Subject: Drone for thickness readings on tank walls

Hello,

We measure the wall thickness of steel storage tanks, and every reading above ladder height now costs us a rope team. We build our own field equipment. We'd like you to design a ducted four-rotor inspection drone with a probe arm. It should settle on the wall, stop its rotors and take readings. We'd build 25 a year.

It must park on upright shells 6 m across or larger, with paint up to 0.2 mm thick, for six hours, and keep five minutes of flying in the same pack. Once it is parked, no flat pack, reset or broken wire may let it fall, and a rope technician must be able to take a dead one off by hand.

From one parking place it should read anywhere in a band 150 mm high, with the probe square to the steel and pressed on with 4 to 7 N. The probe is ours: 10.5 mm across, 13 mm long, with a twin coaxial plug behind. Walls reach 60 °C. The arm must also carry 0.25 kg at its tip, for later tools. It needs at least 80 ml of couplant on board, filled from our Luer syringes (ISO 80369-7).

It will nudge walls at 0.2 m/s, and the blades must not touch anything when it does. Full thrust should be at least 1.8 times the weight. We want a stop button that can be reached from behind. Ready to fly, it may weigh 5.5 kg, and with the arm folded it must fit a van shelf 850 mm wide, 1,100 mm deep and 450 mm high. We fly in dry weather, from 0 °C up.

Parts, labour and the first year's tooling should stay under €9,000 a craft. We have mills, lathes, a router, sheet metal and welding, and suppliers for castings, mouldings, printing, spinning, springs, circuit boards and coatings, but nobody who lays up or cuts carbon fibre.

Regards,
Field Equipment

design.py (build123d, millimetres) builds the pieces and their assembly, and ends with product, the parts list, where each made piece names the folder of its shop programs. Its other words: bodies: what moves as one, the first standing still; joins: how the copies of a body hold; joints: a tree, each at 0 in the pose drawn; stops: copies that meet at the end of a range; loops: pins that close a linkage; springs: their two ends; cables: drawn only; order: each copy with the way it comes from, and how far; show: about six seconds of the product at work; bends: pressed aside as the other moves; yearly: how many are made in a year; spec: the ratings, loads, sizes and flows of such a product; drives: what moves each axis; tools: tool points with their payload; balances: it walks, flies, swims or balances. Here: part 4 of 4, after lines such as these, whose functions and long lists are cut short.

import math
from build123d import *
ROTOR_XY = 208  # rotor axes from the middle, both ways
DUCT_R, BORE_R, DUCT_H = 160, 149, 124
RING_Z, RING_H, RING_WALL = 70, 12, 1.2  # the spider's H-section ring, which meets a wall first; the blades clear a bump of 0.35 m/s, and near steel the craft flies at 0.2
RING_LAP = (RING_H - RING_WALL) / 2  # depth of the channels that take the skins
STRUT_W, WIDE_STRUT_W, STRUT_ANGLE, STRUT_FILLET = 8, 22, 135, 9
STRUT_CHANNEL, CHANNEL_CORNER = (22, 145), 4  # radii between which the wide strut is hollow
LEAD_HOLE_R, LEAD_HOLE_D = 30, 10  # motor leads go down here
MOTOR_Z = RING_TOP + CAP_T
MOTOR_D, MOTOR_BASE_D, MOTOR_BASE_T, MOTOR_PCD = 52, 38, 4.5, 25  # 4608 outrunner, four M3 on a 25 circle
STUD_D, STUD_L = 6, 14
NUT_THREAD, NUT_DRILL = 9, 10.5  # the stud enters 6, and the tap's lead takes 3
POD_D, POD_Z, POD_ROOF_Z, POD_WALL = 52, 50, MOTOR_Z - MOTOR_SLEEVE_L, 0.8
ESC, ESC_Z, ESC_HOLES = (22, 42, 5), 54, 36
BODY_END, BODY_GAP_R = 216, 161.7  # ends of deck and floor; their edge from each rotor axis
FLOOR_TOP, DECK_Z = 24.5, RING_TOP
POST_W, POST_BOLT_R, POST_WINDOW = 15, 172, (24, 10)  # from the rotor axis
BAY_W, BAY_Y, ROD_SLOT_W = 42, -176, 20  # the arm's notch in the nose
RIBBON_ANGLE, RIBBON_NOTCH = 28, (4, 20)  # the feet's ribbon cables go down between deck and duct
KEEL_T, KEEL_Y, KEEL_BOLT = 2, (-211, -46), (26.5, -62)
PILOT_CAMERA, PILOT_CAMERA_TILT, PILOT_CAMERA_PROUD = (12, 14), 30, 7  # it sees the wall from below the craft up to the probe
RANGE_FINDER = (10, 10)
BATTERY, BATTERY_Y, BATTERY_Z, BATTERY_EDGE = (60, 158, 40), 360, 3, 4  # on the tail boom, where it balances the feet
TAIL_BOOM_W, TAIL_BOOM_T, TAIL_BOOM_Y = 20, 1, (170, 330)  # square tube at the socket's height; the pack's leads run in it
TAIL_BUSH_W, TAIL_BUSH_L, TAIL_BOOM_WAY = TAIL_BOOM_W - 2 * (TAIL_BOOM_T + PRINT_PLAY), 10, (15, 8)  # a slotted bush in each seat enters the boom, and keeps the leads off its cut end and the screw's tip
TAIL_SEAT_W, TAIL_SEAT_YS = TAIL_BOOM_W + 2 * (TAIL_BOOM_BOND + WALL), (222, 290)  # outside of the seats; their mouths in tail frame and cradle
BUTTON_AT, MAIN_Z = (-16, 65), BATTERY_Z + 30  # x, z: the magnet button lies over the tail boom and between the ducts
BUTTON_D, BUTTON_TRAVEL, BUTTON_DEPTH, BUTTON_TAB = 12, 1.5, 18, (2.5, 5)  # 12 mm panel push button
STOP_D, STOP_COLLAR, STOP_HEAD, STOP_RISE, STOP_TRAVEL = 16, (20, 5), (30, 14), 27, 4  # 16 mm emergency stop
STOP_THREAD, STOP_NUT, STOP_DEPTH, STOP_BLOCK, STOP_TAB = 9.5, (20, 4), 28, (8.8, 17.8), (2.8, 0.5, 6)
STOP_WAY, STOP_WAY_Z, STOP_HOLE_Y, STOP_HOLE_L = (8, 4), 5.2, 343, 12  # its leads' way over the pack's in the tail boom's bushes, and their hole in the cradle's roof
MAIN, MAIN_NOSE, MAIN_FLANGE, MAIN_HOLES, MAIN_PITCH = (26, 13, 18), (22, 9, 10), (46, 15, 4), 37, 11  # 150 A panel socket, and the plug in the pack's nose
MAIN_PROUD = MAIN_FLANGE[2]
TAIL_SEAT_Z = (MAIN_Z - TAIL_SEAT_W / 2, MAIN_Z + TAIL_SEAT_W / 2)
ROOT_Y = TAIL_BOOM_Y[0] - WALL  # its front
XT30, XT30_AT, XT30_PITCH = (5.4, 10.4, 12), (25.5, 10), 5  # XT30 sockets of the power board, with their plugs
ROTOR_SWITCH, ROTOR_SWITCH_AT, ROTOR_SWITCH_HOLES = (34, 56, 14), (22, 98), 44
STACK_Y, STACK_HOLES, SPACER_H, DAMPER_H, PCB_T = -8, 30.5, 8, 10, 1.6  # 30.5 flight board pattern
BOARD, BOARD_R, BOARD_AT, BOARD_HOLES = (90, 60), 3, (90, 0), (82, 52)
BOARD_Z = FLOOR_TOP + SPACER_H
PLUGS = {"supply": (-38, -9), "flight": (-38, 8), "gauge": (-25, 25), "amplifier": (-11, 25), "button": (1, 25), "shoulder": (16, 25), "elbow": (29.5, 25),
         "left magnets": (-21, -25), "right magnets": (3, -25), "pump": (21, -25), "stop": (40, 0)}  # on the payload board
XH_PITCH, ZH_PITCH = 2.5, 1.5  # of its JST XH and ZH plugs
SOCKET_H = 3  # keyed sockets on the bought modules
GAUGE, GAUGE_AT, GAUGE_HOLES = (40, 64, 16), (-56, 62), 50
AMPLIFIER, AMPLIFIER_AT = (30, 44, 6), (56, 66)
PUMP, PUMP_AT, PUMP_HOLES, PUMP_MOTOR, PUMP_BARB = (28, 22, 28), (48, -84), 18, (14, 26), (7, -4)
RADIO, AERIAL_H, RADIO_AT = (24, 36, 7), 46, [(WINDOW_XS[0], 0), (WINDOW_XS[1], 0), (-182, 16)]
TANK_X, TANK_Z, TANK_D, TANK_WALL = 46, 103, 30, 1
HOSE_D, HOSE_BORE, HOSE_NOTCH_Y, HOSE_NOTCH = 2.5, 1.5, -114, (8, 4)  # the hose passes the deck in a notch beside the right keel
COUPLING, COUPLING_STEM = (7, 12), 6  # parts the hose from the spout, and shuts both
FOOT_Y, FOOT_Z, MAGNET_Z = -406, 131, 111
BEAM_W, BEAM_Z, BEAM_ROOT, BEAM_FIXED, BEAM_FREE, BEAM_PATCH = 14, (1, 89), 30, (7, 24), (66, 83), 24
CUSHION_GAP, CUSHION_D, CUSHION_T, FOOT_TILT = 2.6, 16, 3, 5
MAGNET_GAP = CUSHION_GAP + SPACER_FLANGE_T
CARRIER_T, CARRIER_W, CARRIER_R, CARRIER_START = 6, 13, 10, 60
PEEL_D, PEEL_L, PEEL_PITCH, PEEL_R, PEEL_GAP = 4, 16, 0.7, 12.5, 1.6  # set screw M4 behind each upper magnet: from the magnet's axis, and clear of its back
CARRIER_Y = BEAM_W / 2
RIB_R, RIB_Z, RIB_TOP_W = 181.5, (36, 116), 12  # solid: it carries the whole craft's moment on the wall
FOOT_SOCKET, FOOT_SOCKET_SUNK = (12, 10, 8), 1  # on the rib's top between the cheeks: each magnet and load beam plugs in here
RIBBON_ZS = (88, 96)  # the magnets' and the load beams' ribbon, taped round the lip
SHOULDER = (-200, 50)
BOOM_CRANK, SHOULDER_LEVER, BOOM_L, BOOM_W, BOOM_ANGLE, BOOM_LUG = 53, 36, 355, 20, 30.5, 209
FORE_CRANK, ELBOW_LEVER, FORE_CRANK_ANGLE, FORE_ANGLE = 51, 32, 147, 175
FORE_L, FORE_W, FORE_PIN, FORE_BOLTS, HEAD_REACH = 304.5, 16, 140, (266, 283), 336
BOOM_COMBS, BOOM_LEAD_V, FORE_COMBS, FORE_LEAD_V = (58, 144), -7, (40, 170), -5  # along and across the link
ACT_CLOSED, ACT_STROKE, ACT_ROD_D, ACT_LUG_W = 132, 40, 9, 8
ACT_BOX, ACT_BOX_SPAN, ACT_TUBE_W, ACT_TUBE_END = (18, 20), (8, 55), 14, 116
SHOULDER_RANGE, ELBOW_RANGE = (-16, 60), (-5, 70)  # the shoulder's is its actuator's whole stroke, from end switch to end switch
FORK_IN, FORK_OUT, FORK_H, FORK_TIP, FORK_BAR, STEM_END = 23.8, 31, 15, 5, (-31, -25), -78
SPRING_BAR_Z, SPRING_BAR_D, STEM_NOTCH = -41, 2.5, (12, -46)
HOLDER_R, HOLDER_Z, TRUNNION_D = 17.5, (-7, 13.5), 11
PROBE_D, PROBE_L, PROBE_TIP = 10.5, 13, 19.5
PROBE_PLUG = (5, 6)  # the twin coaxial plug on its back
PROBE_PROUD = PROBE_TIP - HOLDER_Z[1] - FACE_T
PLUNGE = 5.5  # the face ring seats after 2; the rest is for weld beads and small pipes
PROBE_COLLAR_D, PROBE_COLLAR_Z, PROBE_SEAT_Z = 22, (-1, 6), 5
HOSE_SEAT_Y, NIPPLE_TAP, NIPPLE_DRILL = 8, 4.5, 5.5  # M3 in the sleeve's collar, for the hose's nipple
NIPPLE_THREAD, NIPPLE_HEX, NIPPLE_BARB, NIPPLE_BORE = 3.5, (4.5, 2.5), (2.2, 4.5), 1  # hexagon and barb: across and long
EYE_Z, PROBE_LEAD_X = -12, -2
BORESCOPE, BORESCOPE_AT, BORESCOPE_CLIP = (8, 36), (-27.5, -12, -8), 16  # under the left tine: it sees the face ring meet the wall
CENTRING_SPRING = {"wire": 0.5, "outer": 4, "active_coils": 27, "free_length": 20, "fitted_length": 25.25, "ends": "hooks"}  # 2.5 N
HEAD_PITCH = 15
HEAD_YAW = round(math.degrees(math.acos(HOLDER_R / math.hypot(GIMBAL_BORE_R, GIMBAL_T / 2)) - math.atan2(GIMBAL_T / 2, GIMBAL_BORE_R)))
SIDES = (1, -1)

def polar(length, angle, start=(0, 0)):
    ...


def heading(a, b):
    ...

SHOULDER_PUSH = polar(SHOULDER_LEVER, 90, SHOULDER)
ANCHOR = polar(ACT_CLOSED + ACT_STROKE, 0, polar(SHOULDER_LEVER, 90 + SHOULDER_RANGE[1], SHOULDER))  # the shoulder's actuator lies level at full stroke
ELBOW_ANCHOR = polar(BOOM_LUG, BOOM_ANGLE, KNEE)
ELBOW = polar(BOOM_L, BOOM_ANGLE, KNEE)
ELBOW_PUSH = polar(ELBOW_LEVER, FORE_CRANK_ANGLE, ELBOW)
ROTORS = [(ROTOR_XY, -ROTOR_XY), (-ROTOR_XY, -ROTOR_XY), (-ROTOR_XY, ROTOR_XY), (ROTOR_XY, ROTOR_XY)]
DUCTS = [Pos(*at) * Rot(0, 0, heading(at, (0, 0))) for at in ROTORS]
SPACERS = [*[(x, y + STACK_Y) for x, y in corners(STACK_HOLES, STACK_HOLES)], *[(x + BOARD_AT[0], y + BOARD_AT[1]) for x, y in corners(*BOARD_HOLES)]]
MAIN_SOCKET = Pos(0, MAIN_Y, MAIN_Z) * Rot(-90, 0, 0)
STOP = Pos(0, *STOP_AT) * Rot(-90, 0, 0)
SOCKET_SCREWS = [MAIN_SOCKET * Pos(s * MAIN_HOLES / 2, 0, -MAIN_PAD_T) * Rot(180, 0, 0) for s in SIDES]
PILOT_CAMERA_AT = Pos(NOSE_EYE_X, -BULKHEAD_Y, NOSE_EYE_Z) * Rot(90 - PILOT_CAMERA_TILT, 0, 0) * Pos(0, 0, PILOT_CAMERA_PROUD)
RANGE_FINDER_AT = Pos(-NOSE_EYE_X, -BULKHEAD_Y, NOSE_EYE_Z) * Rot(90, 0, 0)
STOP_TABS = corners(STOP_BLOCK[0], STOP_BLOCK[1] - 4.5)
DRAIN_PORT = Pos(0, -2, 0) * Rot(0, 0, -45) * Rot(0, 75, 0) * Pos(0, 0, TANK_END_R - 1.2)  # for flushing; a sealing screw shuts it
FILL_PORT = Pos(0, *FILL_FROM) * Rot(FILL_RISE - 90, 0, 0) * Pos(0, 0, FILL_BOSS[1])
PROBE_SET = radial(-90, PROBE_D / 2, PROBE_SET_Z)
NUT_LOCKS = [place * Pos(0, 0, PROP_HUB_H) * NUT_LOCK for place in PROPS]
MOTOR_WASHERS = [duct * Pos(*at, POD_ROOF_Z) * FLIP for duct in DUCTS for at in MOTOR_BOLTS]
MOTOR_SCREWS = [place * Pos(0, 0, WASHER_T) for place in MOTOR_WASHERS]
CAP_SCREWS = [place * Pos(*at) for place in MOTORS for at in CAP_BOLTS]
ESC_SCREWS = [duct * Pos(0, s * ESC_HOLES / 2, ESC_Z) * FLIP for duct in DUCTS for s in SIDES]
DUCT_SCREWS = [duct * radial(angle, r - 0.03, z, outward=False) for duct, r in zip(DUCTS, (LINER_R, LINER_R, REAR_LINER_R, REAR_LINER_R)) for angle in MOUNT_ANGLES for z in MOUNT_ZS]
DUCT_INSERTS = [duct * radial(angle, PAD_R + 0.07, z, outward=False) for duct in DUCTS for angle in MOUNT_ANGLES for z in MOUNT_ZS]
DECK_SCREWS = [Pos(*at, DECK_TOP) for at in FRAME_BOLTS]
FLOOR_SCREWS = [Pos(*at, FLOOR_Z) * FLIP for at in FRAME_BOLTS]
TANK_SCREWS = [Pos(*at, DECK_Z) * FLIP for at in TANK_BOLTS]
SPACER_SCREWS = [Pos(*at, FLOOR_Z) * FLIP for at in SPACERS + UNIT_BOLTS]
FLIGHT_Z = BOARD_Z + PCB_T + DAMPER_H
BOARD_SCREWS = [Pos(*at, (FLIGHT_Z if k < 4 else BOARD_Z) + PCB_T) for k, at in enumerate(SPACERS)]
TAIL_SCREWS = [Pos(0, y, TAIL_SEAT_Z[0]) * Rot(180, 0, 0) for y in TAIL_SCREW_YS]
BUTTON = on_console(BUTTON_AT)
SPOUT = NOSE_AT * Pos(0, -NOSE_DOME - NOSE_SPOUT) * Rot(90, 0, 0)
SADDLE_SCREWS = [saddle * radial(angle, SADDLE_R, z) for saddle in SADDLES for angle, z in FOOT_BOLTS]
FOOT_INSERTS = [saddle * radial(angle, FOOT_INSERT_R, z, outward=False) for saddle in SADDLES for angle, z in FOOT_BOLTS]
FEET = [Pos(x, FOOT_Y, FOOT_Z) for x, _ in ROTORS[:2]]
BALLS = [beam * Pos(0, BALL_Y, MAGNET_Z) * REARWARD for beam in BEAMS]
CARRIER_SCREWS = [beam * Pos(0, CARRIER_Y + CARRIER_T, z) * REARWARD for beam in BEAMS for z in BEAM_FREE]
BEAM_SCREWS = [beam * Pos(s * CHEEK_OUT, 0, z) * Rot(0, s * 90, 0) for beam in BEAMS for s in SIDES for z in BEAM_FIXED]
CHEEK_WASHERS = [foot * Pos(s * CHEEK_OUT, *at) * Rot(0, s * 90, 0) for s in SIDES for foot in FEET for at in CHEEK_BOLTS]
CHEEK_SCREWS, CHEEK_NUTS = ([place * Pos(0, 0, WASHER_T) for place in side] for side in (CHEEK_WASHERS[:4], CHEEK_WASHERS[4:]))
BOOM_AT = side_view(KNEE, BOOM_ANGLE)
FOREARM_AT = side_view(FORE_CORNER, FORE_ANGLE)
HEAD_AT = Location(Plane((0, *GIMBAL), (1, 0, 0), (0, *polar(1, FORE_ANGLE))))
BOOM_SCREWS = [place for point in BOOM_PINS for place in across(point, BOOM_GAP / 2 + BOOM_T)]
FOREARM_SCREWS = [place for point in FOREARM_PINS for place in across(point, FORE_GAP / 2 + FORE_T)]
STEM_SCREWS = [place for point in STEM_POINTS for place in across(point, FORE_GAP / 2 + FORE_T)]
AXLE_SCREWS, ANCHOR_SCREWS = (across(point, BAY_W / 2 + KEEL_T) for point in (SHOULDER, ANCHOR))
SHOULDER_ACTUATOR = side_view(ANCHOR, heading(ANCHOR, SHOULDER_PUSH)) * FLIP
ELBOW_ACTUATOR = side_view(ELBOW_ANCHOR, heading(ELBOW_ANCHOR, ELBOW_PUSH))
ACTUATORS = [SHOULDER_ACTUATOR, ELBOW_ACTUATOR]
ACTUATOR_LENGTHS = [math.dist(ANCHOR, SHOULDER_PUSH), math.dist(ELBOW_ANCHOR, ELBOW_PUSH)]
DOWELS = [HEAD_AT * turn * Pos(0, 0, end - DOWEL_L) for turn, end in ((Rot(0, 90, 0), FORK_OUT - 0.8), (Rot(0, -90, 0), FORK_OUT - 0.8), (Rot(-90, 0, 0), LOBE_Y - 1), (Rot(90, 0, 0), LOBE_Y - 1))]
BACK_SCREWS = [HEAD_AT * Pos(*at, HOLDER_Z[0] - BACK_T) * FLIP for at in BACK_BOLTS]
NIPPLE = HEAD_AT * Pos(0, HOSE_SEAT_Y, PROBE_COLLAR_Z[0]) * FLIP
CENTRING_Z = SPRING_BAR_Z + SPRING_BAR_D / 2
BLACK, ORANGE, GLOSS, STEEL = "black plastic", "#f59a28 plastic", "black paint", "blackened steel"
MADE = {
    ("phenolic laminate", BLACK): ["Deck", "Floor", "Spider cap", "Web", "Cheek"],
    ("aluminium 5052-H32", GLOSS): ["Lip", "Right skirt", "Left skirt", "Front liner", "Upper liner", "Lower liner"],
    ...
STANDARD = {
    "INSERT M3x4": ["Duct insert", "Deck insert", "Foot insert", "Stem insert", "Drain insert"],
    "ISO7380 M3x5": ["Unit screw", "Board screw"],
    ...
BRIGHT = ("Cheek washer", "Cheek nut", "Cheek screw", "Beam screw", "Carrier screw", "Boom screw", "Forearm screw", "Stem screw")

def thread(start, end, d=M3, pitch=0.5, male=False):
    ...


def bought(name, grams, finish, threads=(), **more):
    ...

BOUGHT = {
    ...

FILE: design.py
    "Bush": bought("flanged plain bush 6 x 8 x 4, flange 12, plastic", 0.2, "dark grey plastic"),
    "Gimbal pin": bought("grooved pin 3 x 10, half-length taper grooves, stainless, ISO 8745", 0.5, "stainless steel", material="stainless steel"),
    "Drain plug": bought("sealing screw M3 x 4, button head with captive O-ring, blackened stainless", 0.4, STEEL, [thread((0, 0, 0), (0, 0, -4), male=True)], material="stainless steel"),
    "Fill valve": bought("self-sealing female Luer valve, ISO 80369-7, polycarbonate, bonding stem 6", 0.5, "clear", material="PC"),
    "Hose coupling": bought("miniature hose coupling for 1.5 mm bore, both halves self-sealing, polycarbonate", 0.8, BLACK, material="PC"),
    "Hose nipple": bought("miniature barbed nipple M3 with sealing face, for hose of 1.5 mm bore, stainless", 0.5, "stainless steel", [thread((0, 0, 0), (0, 0, -NIPPLE_THREAD), male=True)], material="stainless steel"),
    "Board spacer": bought("aluminium round spacer M3 x 8, threaded, outside 6", 0.5, "aluminium", [thread((0, 0, 0), (0, 0, SPACER_H))]),
    "Motor sleeve": bought("aluminium round spacer M3 x 16, plain, outside 5", 0.5, "aluminium", material="aluminium"),
    "Damper": bought("anti-vibration standoff M3 x 10, male and female", 0.9, "black rubber",
                     [thread((0, 0, 0), (0, 0, -5), male=True), thread((0, 0, DAMPER_H), (0, 0, DAMPER_H - 4.5))]),
}
PIECES = {
    **{name: {"folder": name.lower().replace(" ", "_").replace("-", "_"), "material": material, "finish": finish} for (material, finish), names in MADE.items() for name in names},
    **{name: {"bought": size, **({} if "insert" in name else {"finish": "stainless steel" if name in BRIGHT else STEEL})} for size, names in STANDARD.items() for name in names},
    **BOUGHT,
}
PIECES["Carrier"]["threads"] = [thread((-PEEL_R, 0, CARRIER_T), (-PEEL_R, 0, 0), PEEL_D, PEEL_PITCH)]
PIECES["Probe sleeve"]["threads"] = [thread((0, HOSE_SEAT_Y, PROBE_COLLAR_Z[0]), (0, HOSE_SEAT_Y, PROBE_COLLAR_Z[0] + NIPPLE_TAP))]
PIECES["Propeller nut"]["threads"] = PIECES["Left-hand nut"]["threads"] = [thread((0, 0, 0), (0, 0, NUT_THREAD), STUD_D, 1)]


# ======== Bodies and joins

def copies(name, *numbers):
    return [f"{name}-{n}" for n in numbers]


def span(first, last):
    return range(first, last + 1)


def xyz(place, *point):
    return [round(c, 3) for c in (place * Pos(*point)).position]


def along(place, *direction):
    return [round(c, 4) + 0 for c in (place * Pos(*(direction or (0, 0, 1)))).position - place.position]


FOUR = span(1, 4)
PROPELLERS = ["Anticlockwise propeller-1", "Clockwise propeller-1", "Anticlockwise propeller-2", "Clockwise propeller-2"]
BELLS = ["Motor bell-1", "Left-hand motor bell-1", "Motor bell-2", "Left-hand motor bell-2"]
NUTS = ["Propeller nut-1", "Left-hand nut-1", "Propeller nut-2", "Left-hand nut-2"]
LINERS = ["Front liner-1", "Front liner-2", "Lower liner-1", "Lower liner-2"]
SKIRTS = ["Right skirt-1", "Left skirt-1", "Rear skirt-1", "Rear skirt-2"]
NOSE, TAIL, RIGHT, LEFT, CRADLE = "Nose frame-1", "Tail frame-1", "Side bulkhead-1", "Side bulkhead-2", "Pack cradle-1"
POSTS = copies("Duct post", *FOUR)
DUCT_INSERT_HOSTS = [host for post, (a, b) in zip(POSTS, ((RIGHT, NOSE), (NOSE, LEFT), (LEFT, TAIL), (TAIL, RIGHT))) for host in (a, a, post, post, b, b)]
DECK_INSERT_HOSTS = [NOSE, NOSE, TAIL, TAIL, RIGHT, RIGHT, LEFT, LEFT, *POSTS, NOSE, NOSE, TAIL]
INSERTS = [  # copy, place, the piece that it is set in
    *[(f"Duct insert-{n}", place, host) for n, (place, host) in enumerate(zip(DUCT_INSERTS, DUCT_INSERT_HOSTS), 1)],
    *[(f"Deck insert-{n}", place, host) for n, (place, host) in enumerate(zip(DECK_SCREWS, DECK_INSERT_HOSTS), 1)],
    *[(f"Foot insert-{n}", place, f"Foot block-{(n + 3) // 4}") for n, place in enumerate(FOOT_INSERTS, 1)],
    *[(f"Stem insert-{n}", place, "Fork-1") for n, place in enumerate(STEM_SCREWS, 1)],
    ("Drain insert-1", DRAIN_PORT, "Tank nose-1"),
]
RADIOS = ["Video radio-1", "Data radio-1", "Receiver-1"]


def wall_blocks(k):
    return copies("Wall block", *span(3 * k - 2, 3 * k))


def blocks(k):
    return wall_blocks(k) + ([f"Foot block-{k}"] if k < 3 else [])


def motor_sleeves(k):
    return copies("Motor sleeve", *span(4 * k - 3, 4 * k))


def sills(k):
    return copies("Sill", *span(3 * k - 2, 3 * k))


BODIES = {
    "airframe": ["Floor-1"],
    **{f"rotor {k}": [BELLS[k - 1], PROPELLERS[k - 1], NUTS[k - 1], f"Lock screw-{k}"] for k in FOUR},
    "boom": [*copies("Boom plate", 1, 2), "Web-1", *copies("Boom comb", 1, 2), *copies("Boom pin", *FOUR), *copies("Boom screw", *span(1, 8)), *copies("Bush", 1, 2), *copies("Long sleeve", *FOUR)],
    "forearm": [*copies("Forearm plate", 1, 2), *copies("Forearm pin", 1, 2), *copies("Forearm screw", *FOUR), *copies("Bush", 3, 4), *copies("Short sleeve", 1, 2),
                *copies("Forearm comb", 1, 2), "Fork-1", *copies("Stem insert", *FOUR), *copies("Stem screw", *FOUR), *copies("Gimbal pin", 1, 2), "Centring spring-1", "Borescope camera-1"],
    **{f"{joint} barrel": [f"Actuator gearbox-{n}", f"Actuator tube-{n}"] for n, joint in ((1, "shoulder"), (2, "elbow"))},
    **{f"{joint} rod": [f"Actuator rod-{n}"] for n, joint in ((1, "shoulder"), (2, "elbow"))},
    "gimbal": ["Gimbal ring-1", *copies("Gimbal pin", 3, 4)],
    "holder": ["Holder-1", "Holder back-1", *copies("Back screw", 1, 2), "Face ring-1", "Plunge spring-1"],
    "probe": ["Probe sleeve-1", "Probe-1", "Probe screw-1", "Hose nipple-1"],
    "stop button": ["Stop head-1"],
    "magnet button": ["Button cap-1"],
    **{f"magnet {k}": [f"{name}-{k}" for name in ("Bearing ball", "Magnet spacer", "Cushion", "Magnet pot", "Magnet coil", "Magnet guard", "Magnet screw")] for k in FOUR},
}
JOINS = [
    *[[name, host, "press"] for name, _, host in INSERTS],  # knurled, and melted in hot
    *[[f"{name}-{k}", f"Spider-{k}", "glue"] for k in FOUR for name in ("Spider cap", "Upper liner", "Lip")],
    *[[skins[k - 1], other, "glue"] for skins in (SKIRTS, LINERS) for k in FOUR for other in (f"Spider-{k}", f"Rim-{k}", *wall_blocks(k))],
    *[[other, skins[k - 1], "glue"] for skins in (SKIRTS, LINERS) for k in (1, 2) for other in (f"Foot block-{k}", *sills(k))],
    *[[sleeve, f"Spider-{k}", "glue"] for k in FOUR for sleeve in motor_sleeves(k)],
    *[[f"Crown-{k}", f"{name}-{k}", "glue"] for k in FOUR for name in ("Lip", "Upper liner")],
    *[[block, f"Spider-{k}", "glue"] for k in FOUR for block in blocks(k)],
    *[[sill, f"Rim-{k}", "glue"] for k in (1, 2) for sill in sills(k)],
    *[[f"Foot socket-{k}", f"Saddle-{k}", "glue"] for k in (1, 2)],
    *[[f"Magnet guard-{k}", f"Magnet pot-{k}", "glue"] for k in FOUR],
    *[[window, "Deck-1", "glue"] for window in copies("Radio window", 1, 2, 3)],
    *[[unit, "Floor-1", "glue"] for unit in (*RADIOS, "Load cell amplifier-1")],  # on double-sided tape, which peels off
    ["Borescope camera-1", "Fork-1", "glue"], ["Pilot camera-1", NOSE, "glue"], ["Range finder-1", NOSE, "glue"],
    *[["Tail boom-1", seat, "glue"] for seat in (TAIL, CRADLE)],  # toughened epoxy
    *[["Lanyard eye-1", other, "glue"] for other in ("Tail boom-1", CRADLE)],
    ["Battery strap-1", CRADLE, "tie"],  # it shuts the pack in its tunnel
    ["Pack bumper-1", "Battery strap-1", "glue"],
    ["Fill valve-1", "Tank tail-1", "glue"], ["Hose coupling-1", "Tank nose-1", "glue"],
    ["Tank tube-1", "Tank nose-1", "glue"], ["Tank tube-1", "Tank tail-1", "glue"], ["Face ring-1", "Holder-1", "glue"],
    *[[rung, plate, "glue"] for rung in ("Web-1", *copies("Boom comb", 1, 2)) for plate in copies("Boom plate", 1, 2)],
    *[[rung, plate, "glue"] for rung in copies("Forearm comb", 1, 2) for plate in copies("Forearm plate", 1, 2)],
    *[[f"Bush-{n}", plate, "press"] for n, plate in enumerate(copies("Boom plate", 1, 2) + copies("Forearm plate", 1, 2), 1)],
    *[[f"Bearing ring-{k}", f"Carrier-{k}", "press"] for k in FOUR],
    *[[f"Gimbal pin-{n}", host, "press"] for n, host in enumerate(("Fork-1", "Fork-1", "Gimbal ring-1", "Gimbal ring-1"), 1)],
    *[[f"Gauge patch-{k}", f"Load beam-{k}", "glue"] for k in FOUR],
]


def hinge(name, on, moves, at, axis, limits=None, **more):
    return {"name": name, "type": "hinge", "on": on, "moves": moves, "at": list(at), "axis": list(axis), **({"range": list(limits)} if limits else {}), **more}


def slide(name, on, moves, place, axis, limits):
    return {"name": name, "type": "slide", "on": on, "moves": moves, "at": xyz(place), "axis": along(place, *axis), "range": list(limits)}


def swing(anchor, pivot, push, limits):
    """How far an actuator turns about its anchor while its lever turns through these limits."""
    turns = [heading(anchor, polar(math.dist(pivot, push), heading(pivot, push) + turn, pivot)) - heading(anchor, push) for turn in span(*limits)]
    return round(min(turns), 1), round(max(turns), 1)


ACROSS = (1, 0, 0)
JOINTS = [
    *[hinge(f"rotor {k}", "airframe", f"rotor {k}", (*at, MOTOR_Z), (0, 0, 1 if k % 2 else -1)) for k, at in enumerate(ROTORS, 1)],
    hinge("shoulder", "airframe", "boom", (0, *SHOULDER), ACROSS, SHOULDER_RANGE),
    hinge("elbow", "boom", "forearm", (0, *ELBOW), (-1, 0, 0), ELBOW_RANGE),
    hinge("shoulder swing", "airframe", "shoulder barrel", (0, *ANCHOR), ACROSS, swing(ANCHOR, SHOULDER, SHOULDER_PUSH, SHOULDER_RANGE)),
    hinge("elbow swing", "boom", "elbow barrel", (0, *ELBOW_ANCHOR), ACROSS, swing(ELBOW_ANCHOR, ELBOW, ELBOW_PUSH, [-end for end in ELBOW_RANGE[::-1]])),
    *[slide(f"{joint} stroke", f"{joint} barrel", f"{joint} rod", place, ACROSS, (round(ACT_CLOSED - length, 2), round(ACT_CLOSED + ACT_STROKE - length, 2)))
      for joint, place, length in zip(("shoulder", "elbow"), ACTUATORS, ACTUATOR_LENGTHS)],
    hinge("head pitch", "forearm", "gimbal", xyz(HEAD_AT), ACROSS, (-HEAD_PITCH, HEAD_PITCH)),
    hinge("head yaw", "gimbal", "holder", xyz(HEAD_AT), along(HEAD_AT, 0, 1, 0), (-HEAD_YAW, HEAD_YAW)),
    slide("plunge", "holder", "probe", HEAD_AT, (0, 0, -1), (0, PLUNGE)),
    slide("stop button", "airframe", "stop button", STOP, (0, 0, -1), (0, STOP_TRAVEL)),
    slide("magnet button", "airframe", "magnet button", BUTTON, (0, 0, -1), (0, BUTTON_TRAVEL)),
    *[{"name": f"foot {k}", "type": "ball", "on": "airframe", "moves": f"magnet {k}", "at": xyz(place), "axis": [0, 1, 0],
       "range": {"tilt": [-FOOT_TILT, FOOT_TILT], "lean": [-FOOT_TILT, FOOT_TILT], "turn": [-FOOT_TILT, FOOT_TILT]},
       "holds_by": [f"Cushion-{k}", f"Carrier-{k}"]} for k, place in enumerate(BALLS, 1)],
]


# ======== Order of assembly

def put(names, way=None, travel=30):
    step = {"put": [names] if isinstance(names, str) else list(names)}
    return {**step, "from": list(way), "travel": travel} if way else step


def fasten(name, places, numbers=None, travel=20):
    """One step for each way that these fasteners come from."""
    ways = {}
    for n in numbers or span(1, len(places)):
        ways.setdefault(tuple(along(places[n - 1])), []).append(f"{name}-{n}")
    return [put(names, way, travel) for way, names in ways.items()]


def group(name, steps, way, travel):
    return [{"group": name, "steps": steps}, put(f"@{name}", way, travel)]


def with_inserts(host):
    return [put(host), *[put(name, along(place), 8) for name, place, where in INSERTS if where == host]]


def actuator(n):
    return [f"Actuator {part}-{n}" for part in ("gearbox", "tube", "rod")]


ABOVE, BELOW, FRONT, BEHIND, RIGHT_SIDE, LEFT_SIDE = (0, 0, 1), (0, 0, -1), (0, -1, 0), (0, 1, 0), (1, 0, 0), (-1, 0, 0)
HEAD_FRONT, HEAD_BACK = along(HEAD_AT), along(HEAD_AT, 0, 0, -1)
HEAD_STEPS = [
    put("Holder-1"),
    *group("probe", [put("Probe sleeve-1"), put("Probe-1", HEAD_FRONT, 22), put("Probe screw-1", along(HEAD_AT * PROBE_SET), 5), put("Hose nipple-1", HEAD_BACK, 6)], HEAD_BACK, 30),
    put("Plunge spring-1", HEAD_BACK, 15), put("Holder back-1", HEAD_BACK, 15), *fasten("Back screw", BACK_SCREWS, travel=10),
    put("Face ring-1", HEAD_FRONT, 15), put("Gimbal ring-1", HEAD_FRONT), *fasten("Gimbal pin", DOWELS, (3, 4), 12),
    *group("fork", with_inserts("Fork-1"), HEAD_BACK, 30), *fasten("Gimbal pin", DOWELS, (1, 2), 12),
    put("Centring spring-1", along(HEAD_AT, 0, 1, 0)), put("Borescope camera-1", HEAD_FRONT, 35),
]
FOREARM_STEPS = [
    put("Forearm plate-2"), put("Bush-4", LEFT_SIDE, 6), put(copies("Forearm pin", 1, 2) + copies("Forearm comb", 1, 2), RIGHT_SIDE, 10), *fasten("Forearm screw", FOREARM_SCREWS, (2, 4)),
    *group("head", HEAD_STEPS, RIGHT_SIDE, 20), *fasten("Stem screw", STEM_SCREWS, (2, 4)),
    put("Short sleeve-2", RIGHT_SIDE), put(actuator(2), RIGHT_SIDE), put("Short sleeve-1", RIGHT_SIDE),
    *group("right forearm plate", [put("Forearm plate-1"), put("Bush-3", RIGHT_SIDE, 6)], RIGHT_SIDE, 25),
    *fasten("Forearm screw", FOREARM_SCREWS, (1, 3)), *fasten("Stem screw", STEM_SCREWS, (1, 3)),
]
ARM_STEPS = [
    put("Boom plate-2"), put("Bush-2", LEFT_SIDE, 6), put(copies("Boom pin", *FOUR), RIGHT_SIDE, 10), *fasten("Boom screw", BOOM_SCREWS, (2, 4, 6, 8)),
    put(["Web-1", *copies("Boom comb", 1, 2)], RIGHT_SIDE, 10), put(copies("Long sleeve", 2, 4), RIGHT_SIDE, 40),
    *group("forearm", FOREARM_STEPS, RIGHT_SIDE, 45), put(actuator(1), RIGHT_SIDE), put(copies("Long sleeve", 1, 3), RIGHT_SIDE),
    *group("right boom plate", [put("Boom plate-1"), put("Bush-1", RIGHT_SIDE, 6)], RIGHT_SIDE, 10), *fasten("Boom screw", BOOM_SCREWS, (1, 3, 5, 7)),
    put("Shoulder axle-1", RIGHT_SIDE, 45), put("Boom pin-5", RIGHT_SIDE), put("Long sleeve-5", RIGHT_SIDE), put("Long sleeve-6", LEFT_SIDE),
]
NOSE_STEPS = [
    *with_inserts(NOSE), *group("arm", ARM_STEPS, ABOVE, 60), *fasten("Axle screw", AXLE_SCREWS, travel=12), *fasten("Anchor screw", ANCHOR_SCREWS),
    put("Pilot camera-1", along(PILOT_CAMERA_AT), 20), put("Range finder-1", FRONT, 20),
]
CRADLE_STEPS = [
    put(CRADLE), put("Battery socket-1", BEHIND, 180), *fasten("Socket screw", SOCKET_SCREWS, travel=10),
    put(["Stop body-1", "Stop head-1"], BEHIND, 15), put("Stop nut-1", FRONT, 12), put("Stop contacts-1", FRONT, 10),
]
TAIL_STEPS = [  # the leads of socket and stop are drawn through the boom as the cradle goes on
    *with_inserts(TAIL), put("Tail boom-1", BEHIND, 60), put("Lanyard eye-1", BEHIND, 50), *group("cradle", CRADLE_STEPS, BEHIND, 50), *fasten("Tail screw", TAIL_SCREWS, travel=10),
    put(["Button body-1", "Button cap-1"], BEHIND, 25), put("Button nut-1", FRONT, 22),
]
TANK_STEPS = [
    *with_inserts("Tank nose-1"), put("Drain plug-1", along(DRAIN_PORT), 10), put("Hose coupling-1", FRONT, 10),
    put("Tank tube-1", BEHIND), put("Tank tail-1", BEHIND), put("Fill valve-1", along(FILL_PORT), 10),
]
DECK_STEPS = [put("Deck-1"), put(copies("Radio window", 1, 2, 3), ABOVE, 10), *group("tank", TANK_STEPS, ABOVE, 10), *fasten("Tank screw", TANK_SCREWS)]
DECK_LIFT = 62  # over ducts and propellers, and still under the stowed boom


def duct_steps(k):
    """The blocks are pegged to the spider first. Liner and skirt are sprung open over them, and cure with the duct's screws in their holes."""
    foot = group(f"foot block {k}", with_inserts(f"Foot block-{k}"), BELOW, 15) if k < 3 else []
    rim = group(f"rim {k}", [put(f"Rim-{k}"), put(sills(k), ABOVE, 10)], BELOW, 10) if k < 3 else [put(f"Rim-{k}", BELOW, 10)]
    return [put(f"Spider-{k}"), put(f"Spider cap-{k}", ABOVE, 10), *fasten("Cap screw", CAP_SCREWS, (2 * k - 1, 2 * k), 10), put(motor_sleeves(k), ABOVE, 20),
            put(wall_blocks(k), BELOW, 15), *foot, put(LINERS[k - 1], BELOW, 55), put(SKIRTS[k - 1], BELOW, 55), *rim,
            put(f"Upper liner-{k}", ABOVE, 15), *group(f"lip {k}", [put(f"Lip-{k}"), put(f"Crown-{k}", BELOW, 55)], ABOVE, 55)]


def magnet_steps(k):
    return [put(f"Carrier-{k}"), put([f"Bearing ring-{k}", f"Bearing ball-{k}"], BEHIND, 10), put(f"Cushion-{k}", FRONT, 10), put(f"Magnet spacer-{k}", FRONT, 10),
            *group(f"pot {k}", [put([f"Magnet pot-{k}", f"Magnet coil-{k}"]), put(f"Magnet guard-{k}", BEHIND, 10)], FRONT, 10), put(f"Magnet screw-{k}", BEHIND, 25)]


def bar_steps(n):
    beams = (2 * n - 1, 2 * n)
    return [put(f"Cheek-{2 * n}"), *[put([f"Load beam-{k}", f"Gauge patch-{k}"], RIGHT_SIDE, 10) for k in beams], put(f"Cheek-{2 * n - 1}", RIGHT_SIDE, 10),
            *fasten("Beam screw", BEAM_SCREWS, span(8 * n - 7, 8 * n)),
            *[step for k in beams for step in group(f"magnet {k}", magnet_steps(k), BEHIND, 45)], *fasten("Carrier screw", CARRIER_SCREWS, span(4 * n - 3, 4 * n)),
            put(f"Peel screw-{n}", BEHIND, 18)]


# The deck goes on once every lead is plugged in. In service the hose's coupling is parted, and the deck lifts off with the arm stowed and bares every board and plug.
# An actuator or a link comes out with its pins' screws, a magnet or load beam by its own plug in the foot socket.
ORDER = [
    put("Floor-1"),
    put(copies("Board spacer", *span(1, len(SPACERS))), ABOVE, 10), put(["Thickness gauge-1", "Couplant pump-1", "Rotor switch-1"], ABOVE, 10), *fasten("Unit screw", SPACER_SCREWS),
    put(["Power board-1", "Payload board-1", "Load cell amplifier-1", *RADIOS], ABOVE, 10), put(copies("Damper", *FOUR), ABOVE, 10), put("Flight controller-1", ABOVE, 10),
    *fasten("Board screw", BOARD_SCREWS),
    *group("tail", TAIL_STEPS, ABOVE, 30),
    *group("nose", NOSE_STEPS, ABOVE, 20),
    *[step for host in (RIGHT, LEFT, *POSTS) for step in group(host.lower().replace("-", " "), with_inserts(host), ABOVE, 20)],
    *fasten("Floor screw", FLOOR_SCREWS),
    *[step for k, duct in enumerate(DUCTS, 1) for step in group(f"duct {k}", duct_steps(k), along(duct, -1, 0, 0), 80)], *fasten("Duct screw", DUCT_SCREWS),
    *[put([*[f"Motor {part}-{k}" for part in ("base", "core", "windings")], BELLS[k - 1]], ABOVE, 50) for k in FOUR],
    put(copies("Pod", *FOUR), BELOW, 75), *fasten("Motor washer", MOTOR_WASHERS), *fasten("Motor screw", MOTOR_SCREWS),
    put(copies("Speed controller", *FOUR), BELOW, 60), *fasten("Controller screw", ESC_SCREWS),
    put(copies("Saddle", 1, 2), FRONT, 20), *fasten("Saddle screw", SADDLE_SCREWS), put(copies("Foot socket", 1, 2), ABOVE, 10),
    *[step for n in (1, 2) for step in group(f"bar {n}", bar_steps(n), FRONT, 30)],  # set against a flat plate before the cheek screws are tightened
    *fasten("Cheek washer", CHEEK_WASHERS, travel=5), *fasten("Cheek screw", CHEEK_SCREWS, travel=30), *fasten("Cheek nut", CHEEK_NUTS, travel=10),
    {"group": "deck", "steps": DECK_STEPS}, {"put": ["@deck"], "path": [[0, 0, DECK_LIFT], [0, 2 * BODY_END, 0]]}, *fasten("Deck screw", DECK_SCREWS),
    put(PROPELLERS, ABOVE, 25), put(NUTS, ABOVE, 15), *fasten("Lock screw", NUT_LOCKS, travel=5),
    put(["Battery-1", "Battery plug-1"], BEHIND, 200), {"put": ["Battery strap-1"], "in_place": "tied"}, put("Pack bumper-1", BEHIND, 20),
]


# ======== Wiring

RED, DARK, WHITE, GREY = "red rubber", "black rubber", "white rubber", "grey rubber"
PAD_Z, UNIT_Z = BOARD_Z + PCB_T, FLIGHT_Z + PCB_T + 4  # faces of the two low boards; plugs of the flight controller


def on(body, *points, frame=Pos()):
    return [(body, (frame * Pos(*point)).position) for point in points]


def fixed(*points, frame=Pos()):
    return on("airframe", *points, frame=frame)


def cable(d, finish, *stretches):
    """Runs through the points of its stretches, at each midway between the directions in which it comes and goes."""
    way = [point for stretch in stretches for point in stretch]
    steps = [(b - a).normalized() for (_, a), (_, b) in zip(way, way[1:])]
    heads = [(a + b).normalized() for a, b in zip(steps[:1] + steps, steps + steps[-1:])]
    return {"d": d, "finish": finish, "through": [[body, [round(c, 2) for c in at], [round(c, 3) for c in head]] for (body, at), head in zip(way, heads)]}


def plug(name, rise=14, shift=0, aside=0):
    """Comes down into a plug of the payload board."""
    x, y = BOARD_AT[0] + PLUGS[name][0] + shift, BOARD_AT[1] + PLUGS[name][1] + aside
    return fixed((x, y, PAD_Z + rise), (x, y, PAD_Z))


def flight_plug(x, y, rise=10):
    """Comes down into a plug at the flight controller's edge."""
    return fixed((1.15 * x, STACK_Y + 1.15 * y, UNIT_Z + rise), (x, STACK_Y + y, UNIT_Z))


def rotor_cables(duct, rotor):
    """Phases from the motor down to its controller; supply and signal from there inside the wide strut, through the wall and the post."""
    sx, sy = (math.copysign(1, c) for c in rotor)
    notch_z, edge = RING_Z + RING_LAP / 2, ESC[0] / 2

    def strut(y, z):
        return fixed((edge, y, z), (POD_D / 2 + 6, y, z + 1), (58, y, RING_Z + 3), (STRUT_CHANNEL[1] - 12, y, notch_z), (DUCT_R, y, notch_z), (POST_BOLT_R + 8, y, notch_z), (215, 1.6 * y, 63), frame=duct)

    phases = [cable(2.2, DARK, fixed((MOTOR_BASE_D / 2 - 1, y, MOTOR_Z + 2.5), (LEAD_HOLE_R - 5.5, y, MOTOR_Z + 2.5), (LEAD_HOLE_R + 1, y, MOTOR_Z - 4), (LEAD_HOLE_R + 1, y, RING_Z - 1),
                                     (LEAD_HOLE_R - 7, y, ESC_Z + 8), (edge - 1, y, ESC_Z + ESC[2] - 1), frame=duct)) for y in (-2.4, 0, 2.4)]

    def xt30(s):
        x, y = sx * XT30_AT[0], STACK_Y + sy * XT30_AT[1] - sx * s * XT30_PITCH / 2
        return fixed((x + 4 * sx, y + 3 * sy, PAD_Z + XT30[2] + 9), (x, y, PAD_Z + XT30[2]))

    supply = [cable(3, colour, strut(3.6 * s, ESC_Z + 3), xt30(s)) for s, colour in ((1, RED), (-1, DARK))]
    return [*phases, *supply, cable(1.4, WHITE, strut(0, ESC_Z + 2), fixed((sx * 33, STACK_Y + sy * 24, 66)), flight_plug(sx * 17, sy * 8))]


def ribbon(side, z, lane):
    """From the foot's socket down the rib's back, round the lip, and through the deck's notch into the body."""
    down = RIBBON_ANGLE + 1.8 * lane
    way = [(RIB_R - (RIB_TOP_W + FOOT_SOCKET[1]) / 2, STRUT_ANGLE + lane, RIB_Z[1] + 3), (DUCT_R + 6, STRUT_ANGLE + lane, RIB_Z[1] + 1), (DUCT_R + 3, STRUT_ANGLE + lane, RIB_Z[1] - 8),
           (DUCT_R + 0.8, STRUT_ANGLE + lane - 0.7, z + 3), *[(DUCT_R + 0.3, angle, z) for angle in (STRUT_ANGLE - 4, *range(125, 40, -12), down + 6)],
           (DUCT_R + 2, down + 1.5, z - 1), (DUCT_R + 3.5, down, DECK_Z - 1), (DUCT_R + 6, down - 1, 70 + 2 * lane)]
    return fixed(*[(*polar(r, side * angle), height) for r, angle, height in way], frame=DUCTS[0 if side > 0 else 1])


def foot_cables(n):
    """Magnets and load beams plug into the socket between the cheeks; two ribbons go on to the payload board and the amplifier."""
    side, foot, k = (1, FEET[0], 1) if n == 1 else (-1, FEET[1], 3)
    back, behind = CARRIER_Y - MAGNET_GAP, CARRIER_Y + CARRIER_T + 1.9  # the magnets' backs; the gap between carrier and rib
    socket_y, socket_z = -FOOT_Y - ROTOR_XY - RIB_R + RIB_TOP_W / 2, RIB_Z[1] - FOOT_SOCKET_SUNK + FOOT_SOCKET[2] - FOOT_Z

    def socket(x):
        return fixed((x, socket_y - 1, socket_z + 8), (x, socket_y, socket_z), frame=foot)

    upper = [cable(1.2, colour, on(f"magnet {k}", (x, back, MAGNET_Z + 13), (x, back + 9, MAGNET_Z + 13), frame=foot),
                   fixed((x, 20, MAGNET_Z + 5), (x, 20, MAGNET_Z - 6), (x, 17, BEAM_FREE[1]), (x, 16, CARRIER_START), (x, 16, 25), frame=foot), socket(x)) for x, colour in ((3.6, RED), (-3.6, DARK))]
    lower = [cable(1.2, colour, on(f"magnet {k + 1}", (13 * s, back, 6 - MAGNET_Z), (13 * s, back + 7, 6 - MAGNET_Z), frame=foot),
                   fixed((9 * s, behind, 16 - MAGNET_Z), (5.2 * s, behind, -BEAM_FREE[1]), (5.2 * s, behind, -CARRIER_START), (5.2 * s, 12, socket_z), (5.2 * s, 15, socket_z + 11), frame=foot), socket(5.2 * s))
             for s, colour in ((1, RED), (-1, DARK))]
    cells = [cable(2, GREY, fixed((1.2, BEAM_W / 2, 15), (1.2, 14, 13), frame=foot), socket(1.2)),
             cable(2, GREY, fixed((-1.2, BEAM_W / 2, -15), (-1.2, 12, -10), (-1.2, 13, 1), (-1.2, 17, 5), frame=foot), socket(-1.2))]

    def inside(lane):
        return fixed((66 + 2 * lane, -112, 68 + 2 * lane), (72 + 2 * lane, -62, 68 + 2 * lane)) if side > 0 else fixed((-56, -105, 68 + 2 * lane), (-38, -46, 76 + lane), (25, -39, 77 + lane))

    amplifier = (AMPLIFIER_AT[0] + 6 * side, AMPLIFIER_AT[1] - 17)
    return [*upper, *lower, *cells, cable(1, DARK, ribbon(side, RIBBON_ZS[0], 1), inside(1), plug("right magnets" if side > 0 else "left magnets", 24)),
            cable(1, DARK, ribbon(side, RIBBON_ZS[1], -1), inside(-1), fixed((54 + 8 * side, -8, 70), (amplifier[0], amplifier[1] - 4, 48), (*amplifier, AMPLIFIER_Z)))]


def from_console(place, tab):
    """Straight off a button's tab."""
    return fixed(tab, (*tab[:2], tab[2] - 7), frame=place)


def stop_lead(tab, x):
    """From the stop down through the cradle's roof, and along the tail boom over the pack's leads."""
    roof, z = TAIL_SEAT_Z[1], MAIN_Z + STOP_WAY_Z
    return (from_console(STOP, (*tab, STOP_END))
            + fixed((x, STOP_HOLE_Y + 29, roof + 5.4), (x, STOP_HOLE_Y + 9, roof + 2.6), (x, STOP_HOLE_Y - 5, roof - 2.6), (x, TAIL_BOOM_Y[1] + 1, z + 0.2),
                    *[(x, y, z) for y in (TAIL_BOOM_Y[1] - TAIL_BUSH_L, TAIL_SEAT_YS[1], TAIL_SEAT_YS[0], TAIL_BOOM_Y[0] + 6, ROOT_Y - 2)]))


def up_boom(x, end):
    """Through a bight in the nose frame, which gives the 21 that the shoulder's range takes, up behind the crank and along the boom under its web."""
    y, z = SHOULDER
    return (fixed(*[(x, BAY_Y + dy, z + dz) for dy, dz in ((46, 2), (36, -15), (22, -20), (11, -11), (8, -1), (0, 6))])
            + on("boom", (x, y + 9, z + 15), (x, y + 8, z + SHOULDER_LEVER))
            + on("boom", *[(u, BOOM_LEAD_V, x) for u in (12, 40, BOOM_COMBS[0], end - 20, end)], frame=BOOM_AT))


def up_arm(boom_x, x):
    """On round the outside of the elbow's pin, and along the forearm to its last comb."""
    return (up_boom(boom_x, BOOM_L - 24) + on("boom", (BOOM_L + 2, -7.5, x), frame=BOOM_AT)
            + on("forearm", (x, *polar(8, 15, ELBOW)), (x, *polar(8.5, 90, ELBOW)), (x, *polar(6.5, FORE_CRANK_ANGLE - 90, ELBOW_PUSH)))
            + on("forearm", (15, -4, x), *[(u, FORE_LEAD_V, x) for u in (FORE_COMBS[0], FORE_COMBS[0] + 15, FORE_PIN, FORE_COMBS[1])], frame=FOREARM_AT))


def through_stem(side, shift=0):
    return on("forearm", (4 * side + shift, 3.5, STEM_END - 25), (3.6 * side + shift, 3.3, STEM_END), (3.8 * side + shift, 3.5, SPRING_BAR_Z), frame=HEAD_AT)


BARBS = [(PUMP_AT[0] + s * PUMP_BARB[0], PUMP_AT[1] + PUMP_BARB[1]) for s in SIDES]
BARB_Z = FLOOR_TOP + PUMP[2] + 4
GAUGE_Z, RADIO_Z, AMPLIFIER_Z = (FLOOR_TOP + unit[2] + SOCKET_H for unit in (GAUGE, RADIO, AMPLIFIER))
GLAND = ((ACT_BOX_SPAN[0] - 10, -9, 5), (ACT_BOX_SPAN[0], -9, 5))
BUTTON_END, STOP_END = -BUTTON_DEPTH - BUTTON_TAB[1], -STOP_DEPTH - STOP_TAB[2]
SWITCH_AT, SWITCH_TOP, SWITCH_END = Pos(*ROTOR_SWITCH_AT, FLOOR_TOP), ROTOR_SWITCH[2] + SOCKET_H, ROTOR_SWITCH[1] / 2
POLES = ((1, RED), (-1, DARK))

# Supply rails
#   22.2 V, 150 A   battery -> the 150 A plug in its nose, socket -> through the tail boom -> 125 A fuse and rotor switch -> power board (all 8 AWG) -> four 30 A fuses and XT30 plugs -> 40 A speed controllers (16 AWG)
#                   -> three phases to each motor; 36 A in all in a hover, 104 A (26 A a rotor) for the seconds of full thrust, 25 N a rotor
#   22.2 V, 5 A     the rotor switch's unswitched, fused tap -> the power board's two regulators
#   12 V, 5 A       power board's regulator -> payload board: the magnets' release coils (0.67 A each for a second, MOSFET and flyback diode, behind a common high-side switch);
#                   on a fuse each: pump (0.2 A, MOSFET and diode), gauge (0.2 A), and through the stop's second pole two DRV8871 bridges for the actuators
#                   (0.8 A each; five cores: motor, and potentiometer to the board's ADC)
#   5 V, 3 A        power board's regulator -> flight controller -> receiver, data radio, video radio, pilot camera, range finder, borescope camera
#   5 V, 0.1 A      payload board's regulator -> its controller, the potentiometers, the amplifier and its four load cells
# Signals: flight controller -> speed controllers; serial lines flight controller <-> payload board <-> gauge; a coaxial lead from the gauge to each element of the probe.
# Plugs on the payload board, all JST: supply VH 2, gauge XH 4, stop XH 2, flight controller GH 4, amplifier ZH 4, magnet button ZH 2, pump PH 2, magnets PH 4, actuators PH 5.
# Only the two magnet plugs and the two actuator plugs are alike, and each pair has one pin-out.
# The stop cuts all six drives with no processor between: one pole opens the rotor switch's enable loop, the other the actuators' supply. The receiver's kill output
# opens the rotor switch too. Once it closes again, the speed controllers stay off until they are armed anew.
# The magnets hold without current, so no reset, short, broken lead or flat pack drops the craft. Each holds 300 N on bare steel, 130 N across 0.25 mm of paint and 20 N across 1 mm;
# an upper one must bear 60 N, and 81 N where the weight pries it. At three times its load it must hold 243 N across 0.25 mm, which these don't: stronger upper magnets are still to come.
# With them the rotors stop only on coats of 0.25 mm or less: the gauge reads the coat first, from a hover, and the load cells
# confirm each hold as the rotors run down. On thicker coats the rotors go on carrying the craft, and the magnets only steady it.
# They let go only while the payload controller pulses them and the high-side switch is closed, by the flight controller's line for hover thrust or by the magnet button.
# The controller reads those two lines through buffers, and can't drive them.
# A dead craft is never pulled off: a 2 mm key on each peel screw tilts its upper magnet off the steel (380 N at the screw), and the craft is then swung down, which peels the lower two.
# With gauge and video idle between readings the craft draws about 4 W, so six hours on the wall take a fifth of the pack.
# The couplant is half propylene glycol and half water, with rust inhibitor: 6.5 mPa s at 20 C, so 10 ml/min take 0.1 bar (0.3 bar at 0 C), and capillary force keeps the film
# at the probe's face. Its silicone hose is stretched over a barb at each end: coupling, pump and the probe sleeve's nipple.
CABLES = [
    *[lead for duct, rotor in zip(DUCTS, ROTORS) for lead in rotor_cables(duct, rotor)],
    *[lead for n in (1, 2) for lead in foot_cables(n)],
    *[cable(6, colour, fixed((-s * MAIN_PITCH / 2, 0, MAIN_PROUD - MAIN[2]), frame=MAIN_SOCKET),
            fixed(*[(-s * (TAIL_BOOM_WAY[0] - TAIL_BOOM_WAY[1]) / 2, y, MAIN_Z) for y in (TAIL_BOOM_Y[1], TAIL_SEAT_YS[1], TAIL_SEAT_YS[0], TAIL_BOOM_Y[0] + 6, ROOT_Y - 2)]),
            fixed((-11 - s * MAIN_PITCH / 2, SWITCH_END + 18, 10), (-0.5 - s * MAIN_PITCH / 2, SWITCH_END + 4, 8), (-s * MAIN_PITCH / 2, SWITCH_END, 8), frame=SWITCH_AT)) for s, colour in POLES],
    *[cable(6, colour, fixed((-s * MAIN_PITCH / 2, -SWITCH_END, 8), (-s * MAIN_PITCH / 2 - 1, -SWITCH_END - 12, 9), frame=SWITCH_AT),
            fixed((8 - s * MAIN_PITCH / 2, 38, PAD_Z + 10), (-s * MAIN_PITCH / 2, STACK_Y + 24, PAD_Z + 1))) for s, colour in POLES],
    cable(1.8, RED, fixed((-8, -12, SWITCH_TOP), (-8, -18, SWITCH_TOP + 10), frame=SWITCH_AT), fixed((20, 50, 53), (17, 21, PAD_Z + 10), (15, STACK_Y + 24, PAD_Z))),
    cable(2, GREY, fixed(*[(RADIO_AT[2][0] + 6 + dx, RADIO_AT[2][1] + 12, RADIO_Z + dz) for dx, dz in ((0, 0), (4, 14))], (-110, 36, 58), (-50, 84, 56), (-14, 112, 55)),
          fixed((-11, 12, SWITCH_TOP + 9), (-8, 12, SWITCH_TOP), frame=SWITCH_AT)),
    *[cable(1.8, colour, fixed((24, STACK_Y + 2 * s, PAD_Z), (28, STACK_Y + 2 * s, PAD_Z + 10), (40, STACK_Y + 2 * s, PAD_Z + 19)), plug("supply", shift=2 * s)) for s, colour in POLES],
    cable(2, GREY, fixed((-24, STACK_Y, PAD_Z), (-32, STACK_Y, PAD_Z + 12), (-31, STACK_Y, UNIT_Z + 9)), flight_plug(-17, 0)),
    cable(2, GREY, flight_plug(17, 2)[::-1], fixed((36, 2, 68)), plug("flight", 22)),
    *[cable(1.4, colour, fixed((GAUGE_AT[0] + 10 + 2 * n, GAUGE_AT[1] - 24, GAUGE_Z), (GAUGE_AT[0] + 12 + 2 * n, GAUGE_AT[1] - 28, 66), (-20, 30 + 2 * n, 77), (45, 28 + 2 * n, 76)), plug("gauge", 24, XH_PITCH * (n - 0.5)))
      for n, colour in ((-1, RED), (0, DARK), (1, GREY))],
    cable(2, GREY, fixed((AMPLIFIER_AT[0] + 9, AMPLIFIER_AT[1], AMPLIFIER_Z), (AMPLIFIER_AT[0] + 11, AMPLIFIER_AT[1] - 4, 46), (74, 44, 56)), plug("amplifier")),
    *[cable(1.2, colour, fixed((PUMP_AT[0] + 3 * s, PUMP_AT[1] + PUMP[1] / 2 + PUMP_MOTOR[1], FLOOR_TOP + PUMP[2] / 2), (PUMP_AT[0] + 6 + 3 * s, -40 - s, 40), (95, -38 - s, 50)), plug("pump", shift=s))
      for s, colour in ((1, RED), (-1, DARK))],
    *[cable(1.2, RED, stop_lead(tab, 0.75 * s - 1.5), fixed((1 + s, 157, 41), (20 + s, 138, 48)), fixed((8 + s, 16, SWITCH_TOP + 8), (8 + s, 12, SWITCH_TOP), frame=SWITCH_AT)) for tab, s in zip(STOP_TABS[2:], SIDES)],
    *[cable(1.2, RED, stop_lead(tab, 0.75 * s + 1.5), fixed((6 + s, 158, 41), (34 + s, 149, 51), (50 + s, 115, 62), (84 + s, 50, 64), (120 + s, 14, 58)), plug("stop", aside=s * XH_PITCH / 2)) for tab, s in zip(STOP_TABS[:2], SIDES)],
    *[cable(1, WHITE, from_console(BUTTON, (s * BUTTON_TAB[0], 0, BUTTON_END)), fixed((0, 155 + s, 55), (26, 142 + s, 51), (47 + s, 114, 54), (80 + s, 48, 59)), plug("button", 18, s * ZH_PITCH / 2)) for s in SIDES],
    *[cable(2, GREY, fixed((x + 6, y - 12, RADIO_Z), (x + 8, y - 12, RADIO_Z + 12), *([(x + 30, -22 - 3 * n, 52 + 3 * n)] if n else []), (-50, -22 - 3 * n, 58 + 3 * n), (-22, -33, 65 + 3 * n)), flight_plug(3 * n - 8, -17, 10 + 3 * n))
      for n, (x, y) in enumerate(RADIO_AT)],
    *[cable(1.8, DARK, fixed((0, 0, -unit[1]), (0, 0, -unit[1] - 8), frame=place), fixed((29 * s, -150, 44), (29 * s, -75, 44), (26 * s, -44, 56), (5 + 5 * s, -37, 62)), flight_plug(5.5 + 1.5 * s, -17))
      for place, unit, s in ((PILOT_CAMERA_AT, PILOT_CAMERA, 1), (RANGE_FINDER_AT, RANGE_FINDER, -1))],
    cable(1.8, DARK, flight_plug(1, -17)[::-1], fixed((-2, -36, 61), (-9, -43, 48), (-11, -58, 42), (-10.5, -105, 48)), up_arm(-10.5, -8),
          on("forearm", (-8, 3, STEM_END - 62), (-12, -11, STEM_END - 18), (BORESCOPE_AT[0] + 1, BORESCOPE_AT[1], -58), (*BORESCOPE_AT[:2], BORESCOPE_AT[2] - BORESCOPE[1]), frame=HEAD_AT)),
    cable(2.5, DARK, on("shoulder barrel", *GLAND[::-1], frame=SHOULDER_ACTUATOR), fixed((-2, KEEL_Y[1] - 1, 54), (10, -39, 50), (45, -32, 49), (95, 5, 60)), plug("shoulder")),
    cable(2.5, DARK, plug("elbow")[::-1], fixed((108, 2, 66), (52, -36, 53), (22, -39, 43), (10, KEEL_Y[1] - 5, 39), (14, -100, 44)), up_boom(14, BOOM_LUG - 36), on("elbow barrel", *GLAND, frame=ELBOW_ACTUATOR)),
    *[cable(1.1, DARK, fixed((GAUGE_AT[0], GAUGE_AT[1] - 24, GAUGE_Z), (GAUGE_AT[0], GAUGE_AT[1] - 32, 54), (-44, -20, 46), (-36, -76, 46), (-22, -104, 50), frame=Pos(s, 0)),
            up_arm(s - 13, s - 10.5), through_stem(-1, s),
            on("holder", (s - 4, 1, EYE_Z - 7), (PROBE_LEAD_X - 0.2, s - 0.6, EYE_Z + 3), (PROBE_LEAD_X + 0.5, s - 0.6, HOLDER_Z[0] + 3), frame=HEAD_AT),
            on("probe", (-1, s - 0.6, PROBE_TIP - PROBE_L - PROBE_PLUG[1]), frame=HEAD_AT)) for s in (-0.6, 0.6)],
    cable(HOSE_D, "clear", fixed((0, 0, COUPLING[1]), (0, 0, COUPLING[1] + 6), frame=SPOUT),
          fixed((40, HOSE_NOTCH_Y + 5, TANK_Z - 3), (28, HOSE_NOTCH_Y, DECK_Z + 11), (25.4, HOSE_NOTCH_Y, DECK_Z), (30, HOSE_NOTCH_Y + 3, DECK_Z - 9), (50, BARBS[0][1] - 5, BARB_Z + 13), (*BARBS[0], BARB_Z))),
    cable(HOSE_D, "clear", fixed((*BARBS[1], BARB_Z), (BARBS[1][0] - 2, BARBS[1][1] - 2, BARB_Z + 8), (30, -99, 66), (21, -108, 59), (13, -118, 55)), up_arm(10.5, 10.5), through_stem(1),
          on("holder", (1.5, HOSE_SEAT_Y - 0.5, EYE_Z - 10), frame=HEAD_AT),
          on("probe", (0, 0, NIPPLE_HEX[1] + NIPPLE_BARB[1] + 2), (0, 0, NIPPLE_HEX[1]), frame=NIPPLE)),
]


def spin(turns):
    return {f"rotor {k}": 360 * turns for k in FOUR}


product = {
    "name": "Ducted quadcopter for ultrasonic inspection",
    "yearly": 25,
    "pieces": PIECES,
    "bodies": BODIES,
    "joins": JOINS,
    "joints": JOINTS,
    "loops": [{"between": ["shoulder rod", "boom"], "at": [0, *SHOULDER_PUSH], "axis": list(ACROSS)},
              {"between": ["elbow rod", "forearm"], "at": [0, *ELBOW_PUSH], "axis": list(ACROSS)}],
    "stops": [*[{"joint": "head pitch", "at": s * HEAD_PITCH, "between": ["Gimbal ring-1", "Fork-1"]} for s in SIDES],
              *[{"joint": "head yaw", "at": s * HEAD_YAW, "between": ["Holder-1", "Gimbal ring-1"]} for s in SIDES],
              {"joint": "plunge", "at": 0, "between": ["Probe sleeve-1", "Holder-1"]},
              {"joint": "plunge", "at": PLUNGE, "between": ["Probe sleeve-1", "Holder back-1"]}],
    "bends": [[f"Cushion-{k}", f"Carrier-{k}"] for k in FOUR],
    "springs": [{"copy": "Plunge spring-1", "from": ["holder", xyz(HEAD_AT, 0, 0, HOLDER_Z[0])], "to": ["probe", xyz(HEAD_AT, 0, 0, PROBE_SEAT_Z)]},
                {"copy": "Centring spring-1", "from": ["forearm", xyz(HEAD_AT, 0, 0, CENTRING_Z)], "to": ["holder", xyz(HEAD_AT, 0, 0, CENTRING_Z + CENTRING_SPRING["fitted_length"])]}],
    "drives": [*[{"joint": f"rotor {k}", "by": [f"Motor base-{k}", BELLS[k - 1]], "rated": 0.3, "peak": 0.5, "speed": 63000} for k in FOUR],
               # Both on their shortest levers; where the probe meets a flat wall the shoulder gives 4.4 N m or more, and seating the face ring asks 2.4.
               # Neither has a brake of its own: the lead screw locks itself
               {"joint": "shoulder", "by": ["Actuator tube-1", "Actuator rod-1"], "rated": 2.7, "peak": 3.6, "speed": 19, "brake": True},
               {"joint": "elbow", "by": ["Actuator tube-2", "Actuator rod-2"], "rated": 2.9, "peak": 3.9, "speed": 22, "brake": True}],
    "tools": [{"on": "Probe-1", "at": xyz(HEAD_AT, 0, 0, PROBE_TIP), "payload_kg": 0.25}],
    "balances": True,  # it flies
    "cables": CABLES,
    "order": ORDER,
    "show": [{"move": spin(4), "seconds": 1.2, "steady": True},  # flies up to the wall
             {"move": {**spin(5), "shoulder": 26.6, "elbow": 21.6}, "seconds": 1.4},  # the magnets hold, the rotors run down, the probe touches
             {"move": {"shoulder": 26.9, "elbow": 21.9, "plunge": PROBE_PROUD}, "seconds": 0.5},  # presses and reads
             {"move": {"shoulder": 24, "elbow": 26, "plunge": 0}, "seconds": 0.6},
             {"move": {"shoulder": 29.4, "elbow": 37.4, "head pitch": 13, "head yaw": 6, "plunge": PROBE_PROUD}, "seconds": 0.9},  # a higher spot: the head squares itself
             {"move": {**spin(7), "shoulder": 0, "elbow": 0, "head pitch": 0, "head yaw": 0, "plunge": 0}, "seconds": 1.4},
             {"move": spin(10), "seconds": 0.8, "steady": True}],
    "spec": {
        "grams": 4000,
        "volts": 22.2,
        "hot": {"Probe-1": 60},  # no heater: as warm as the warmest wall that it may touch
        "loads": [{"on": "Probe-1", "newtons": 17, "way": along(HEAD_AT, 0, 0, -1)},  # the shoulder stalls
                  *[{"on": f"Magnet pot-{k}", "newtons": 60, "way": list(FRONT)} for k in (1, 3)],  # hanging on the wall, the probe pressed on
                  {"on": CRADLE, "newtons": 25, "way": list(BELOW), "at": [0, BATTERY_Y + BATTERY[1] / 2, BATTERY_Z]},  # the pack at 3 g
                  *[{"on": f"Motor base-{k}", "newtons": 25, "way": list(ABOVE)} for k in FOUR]],  # full thrust
    },
}
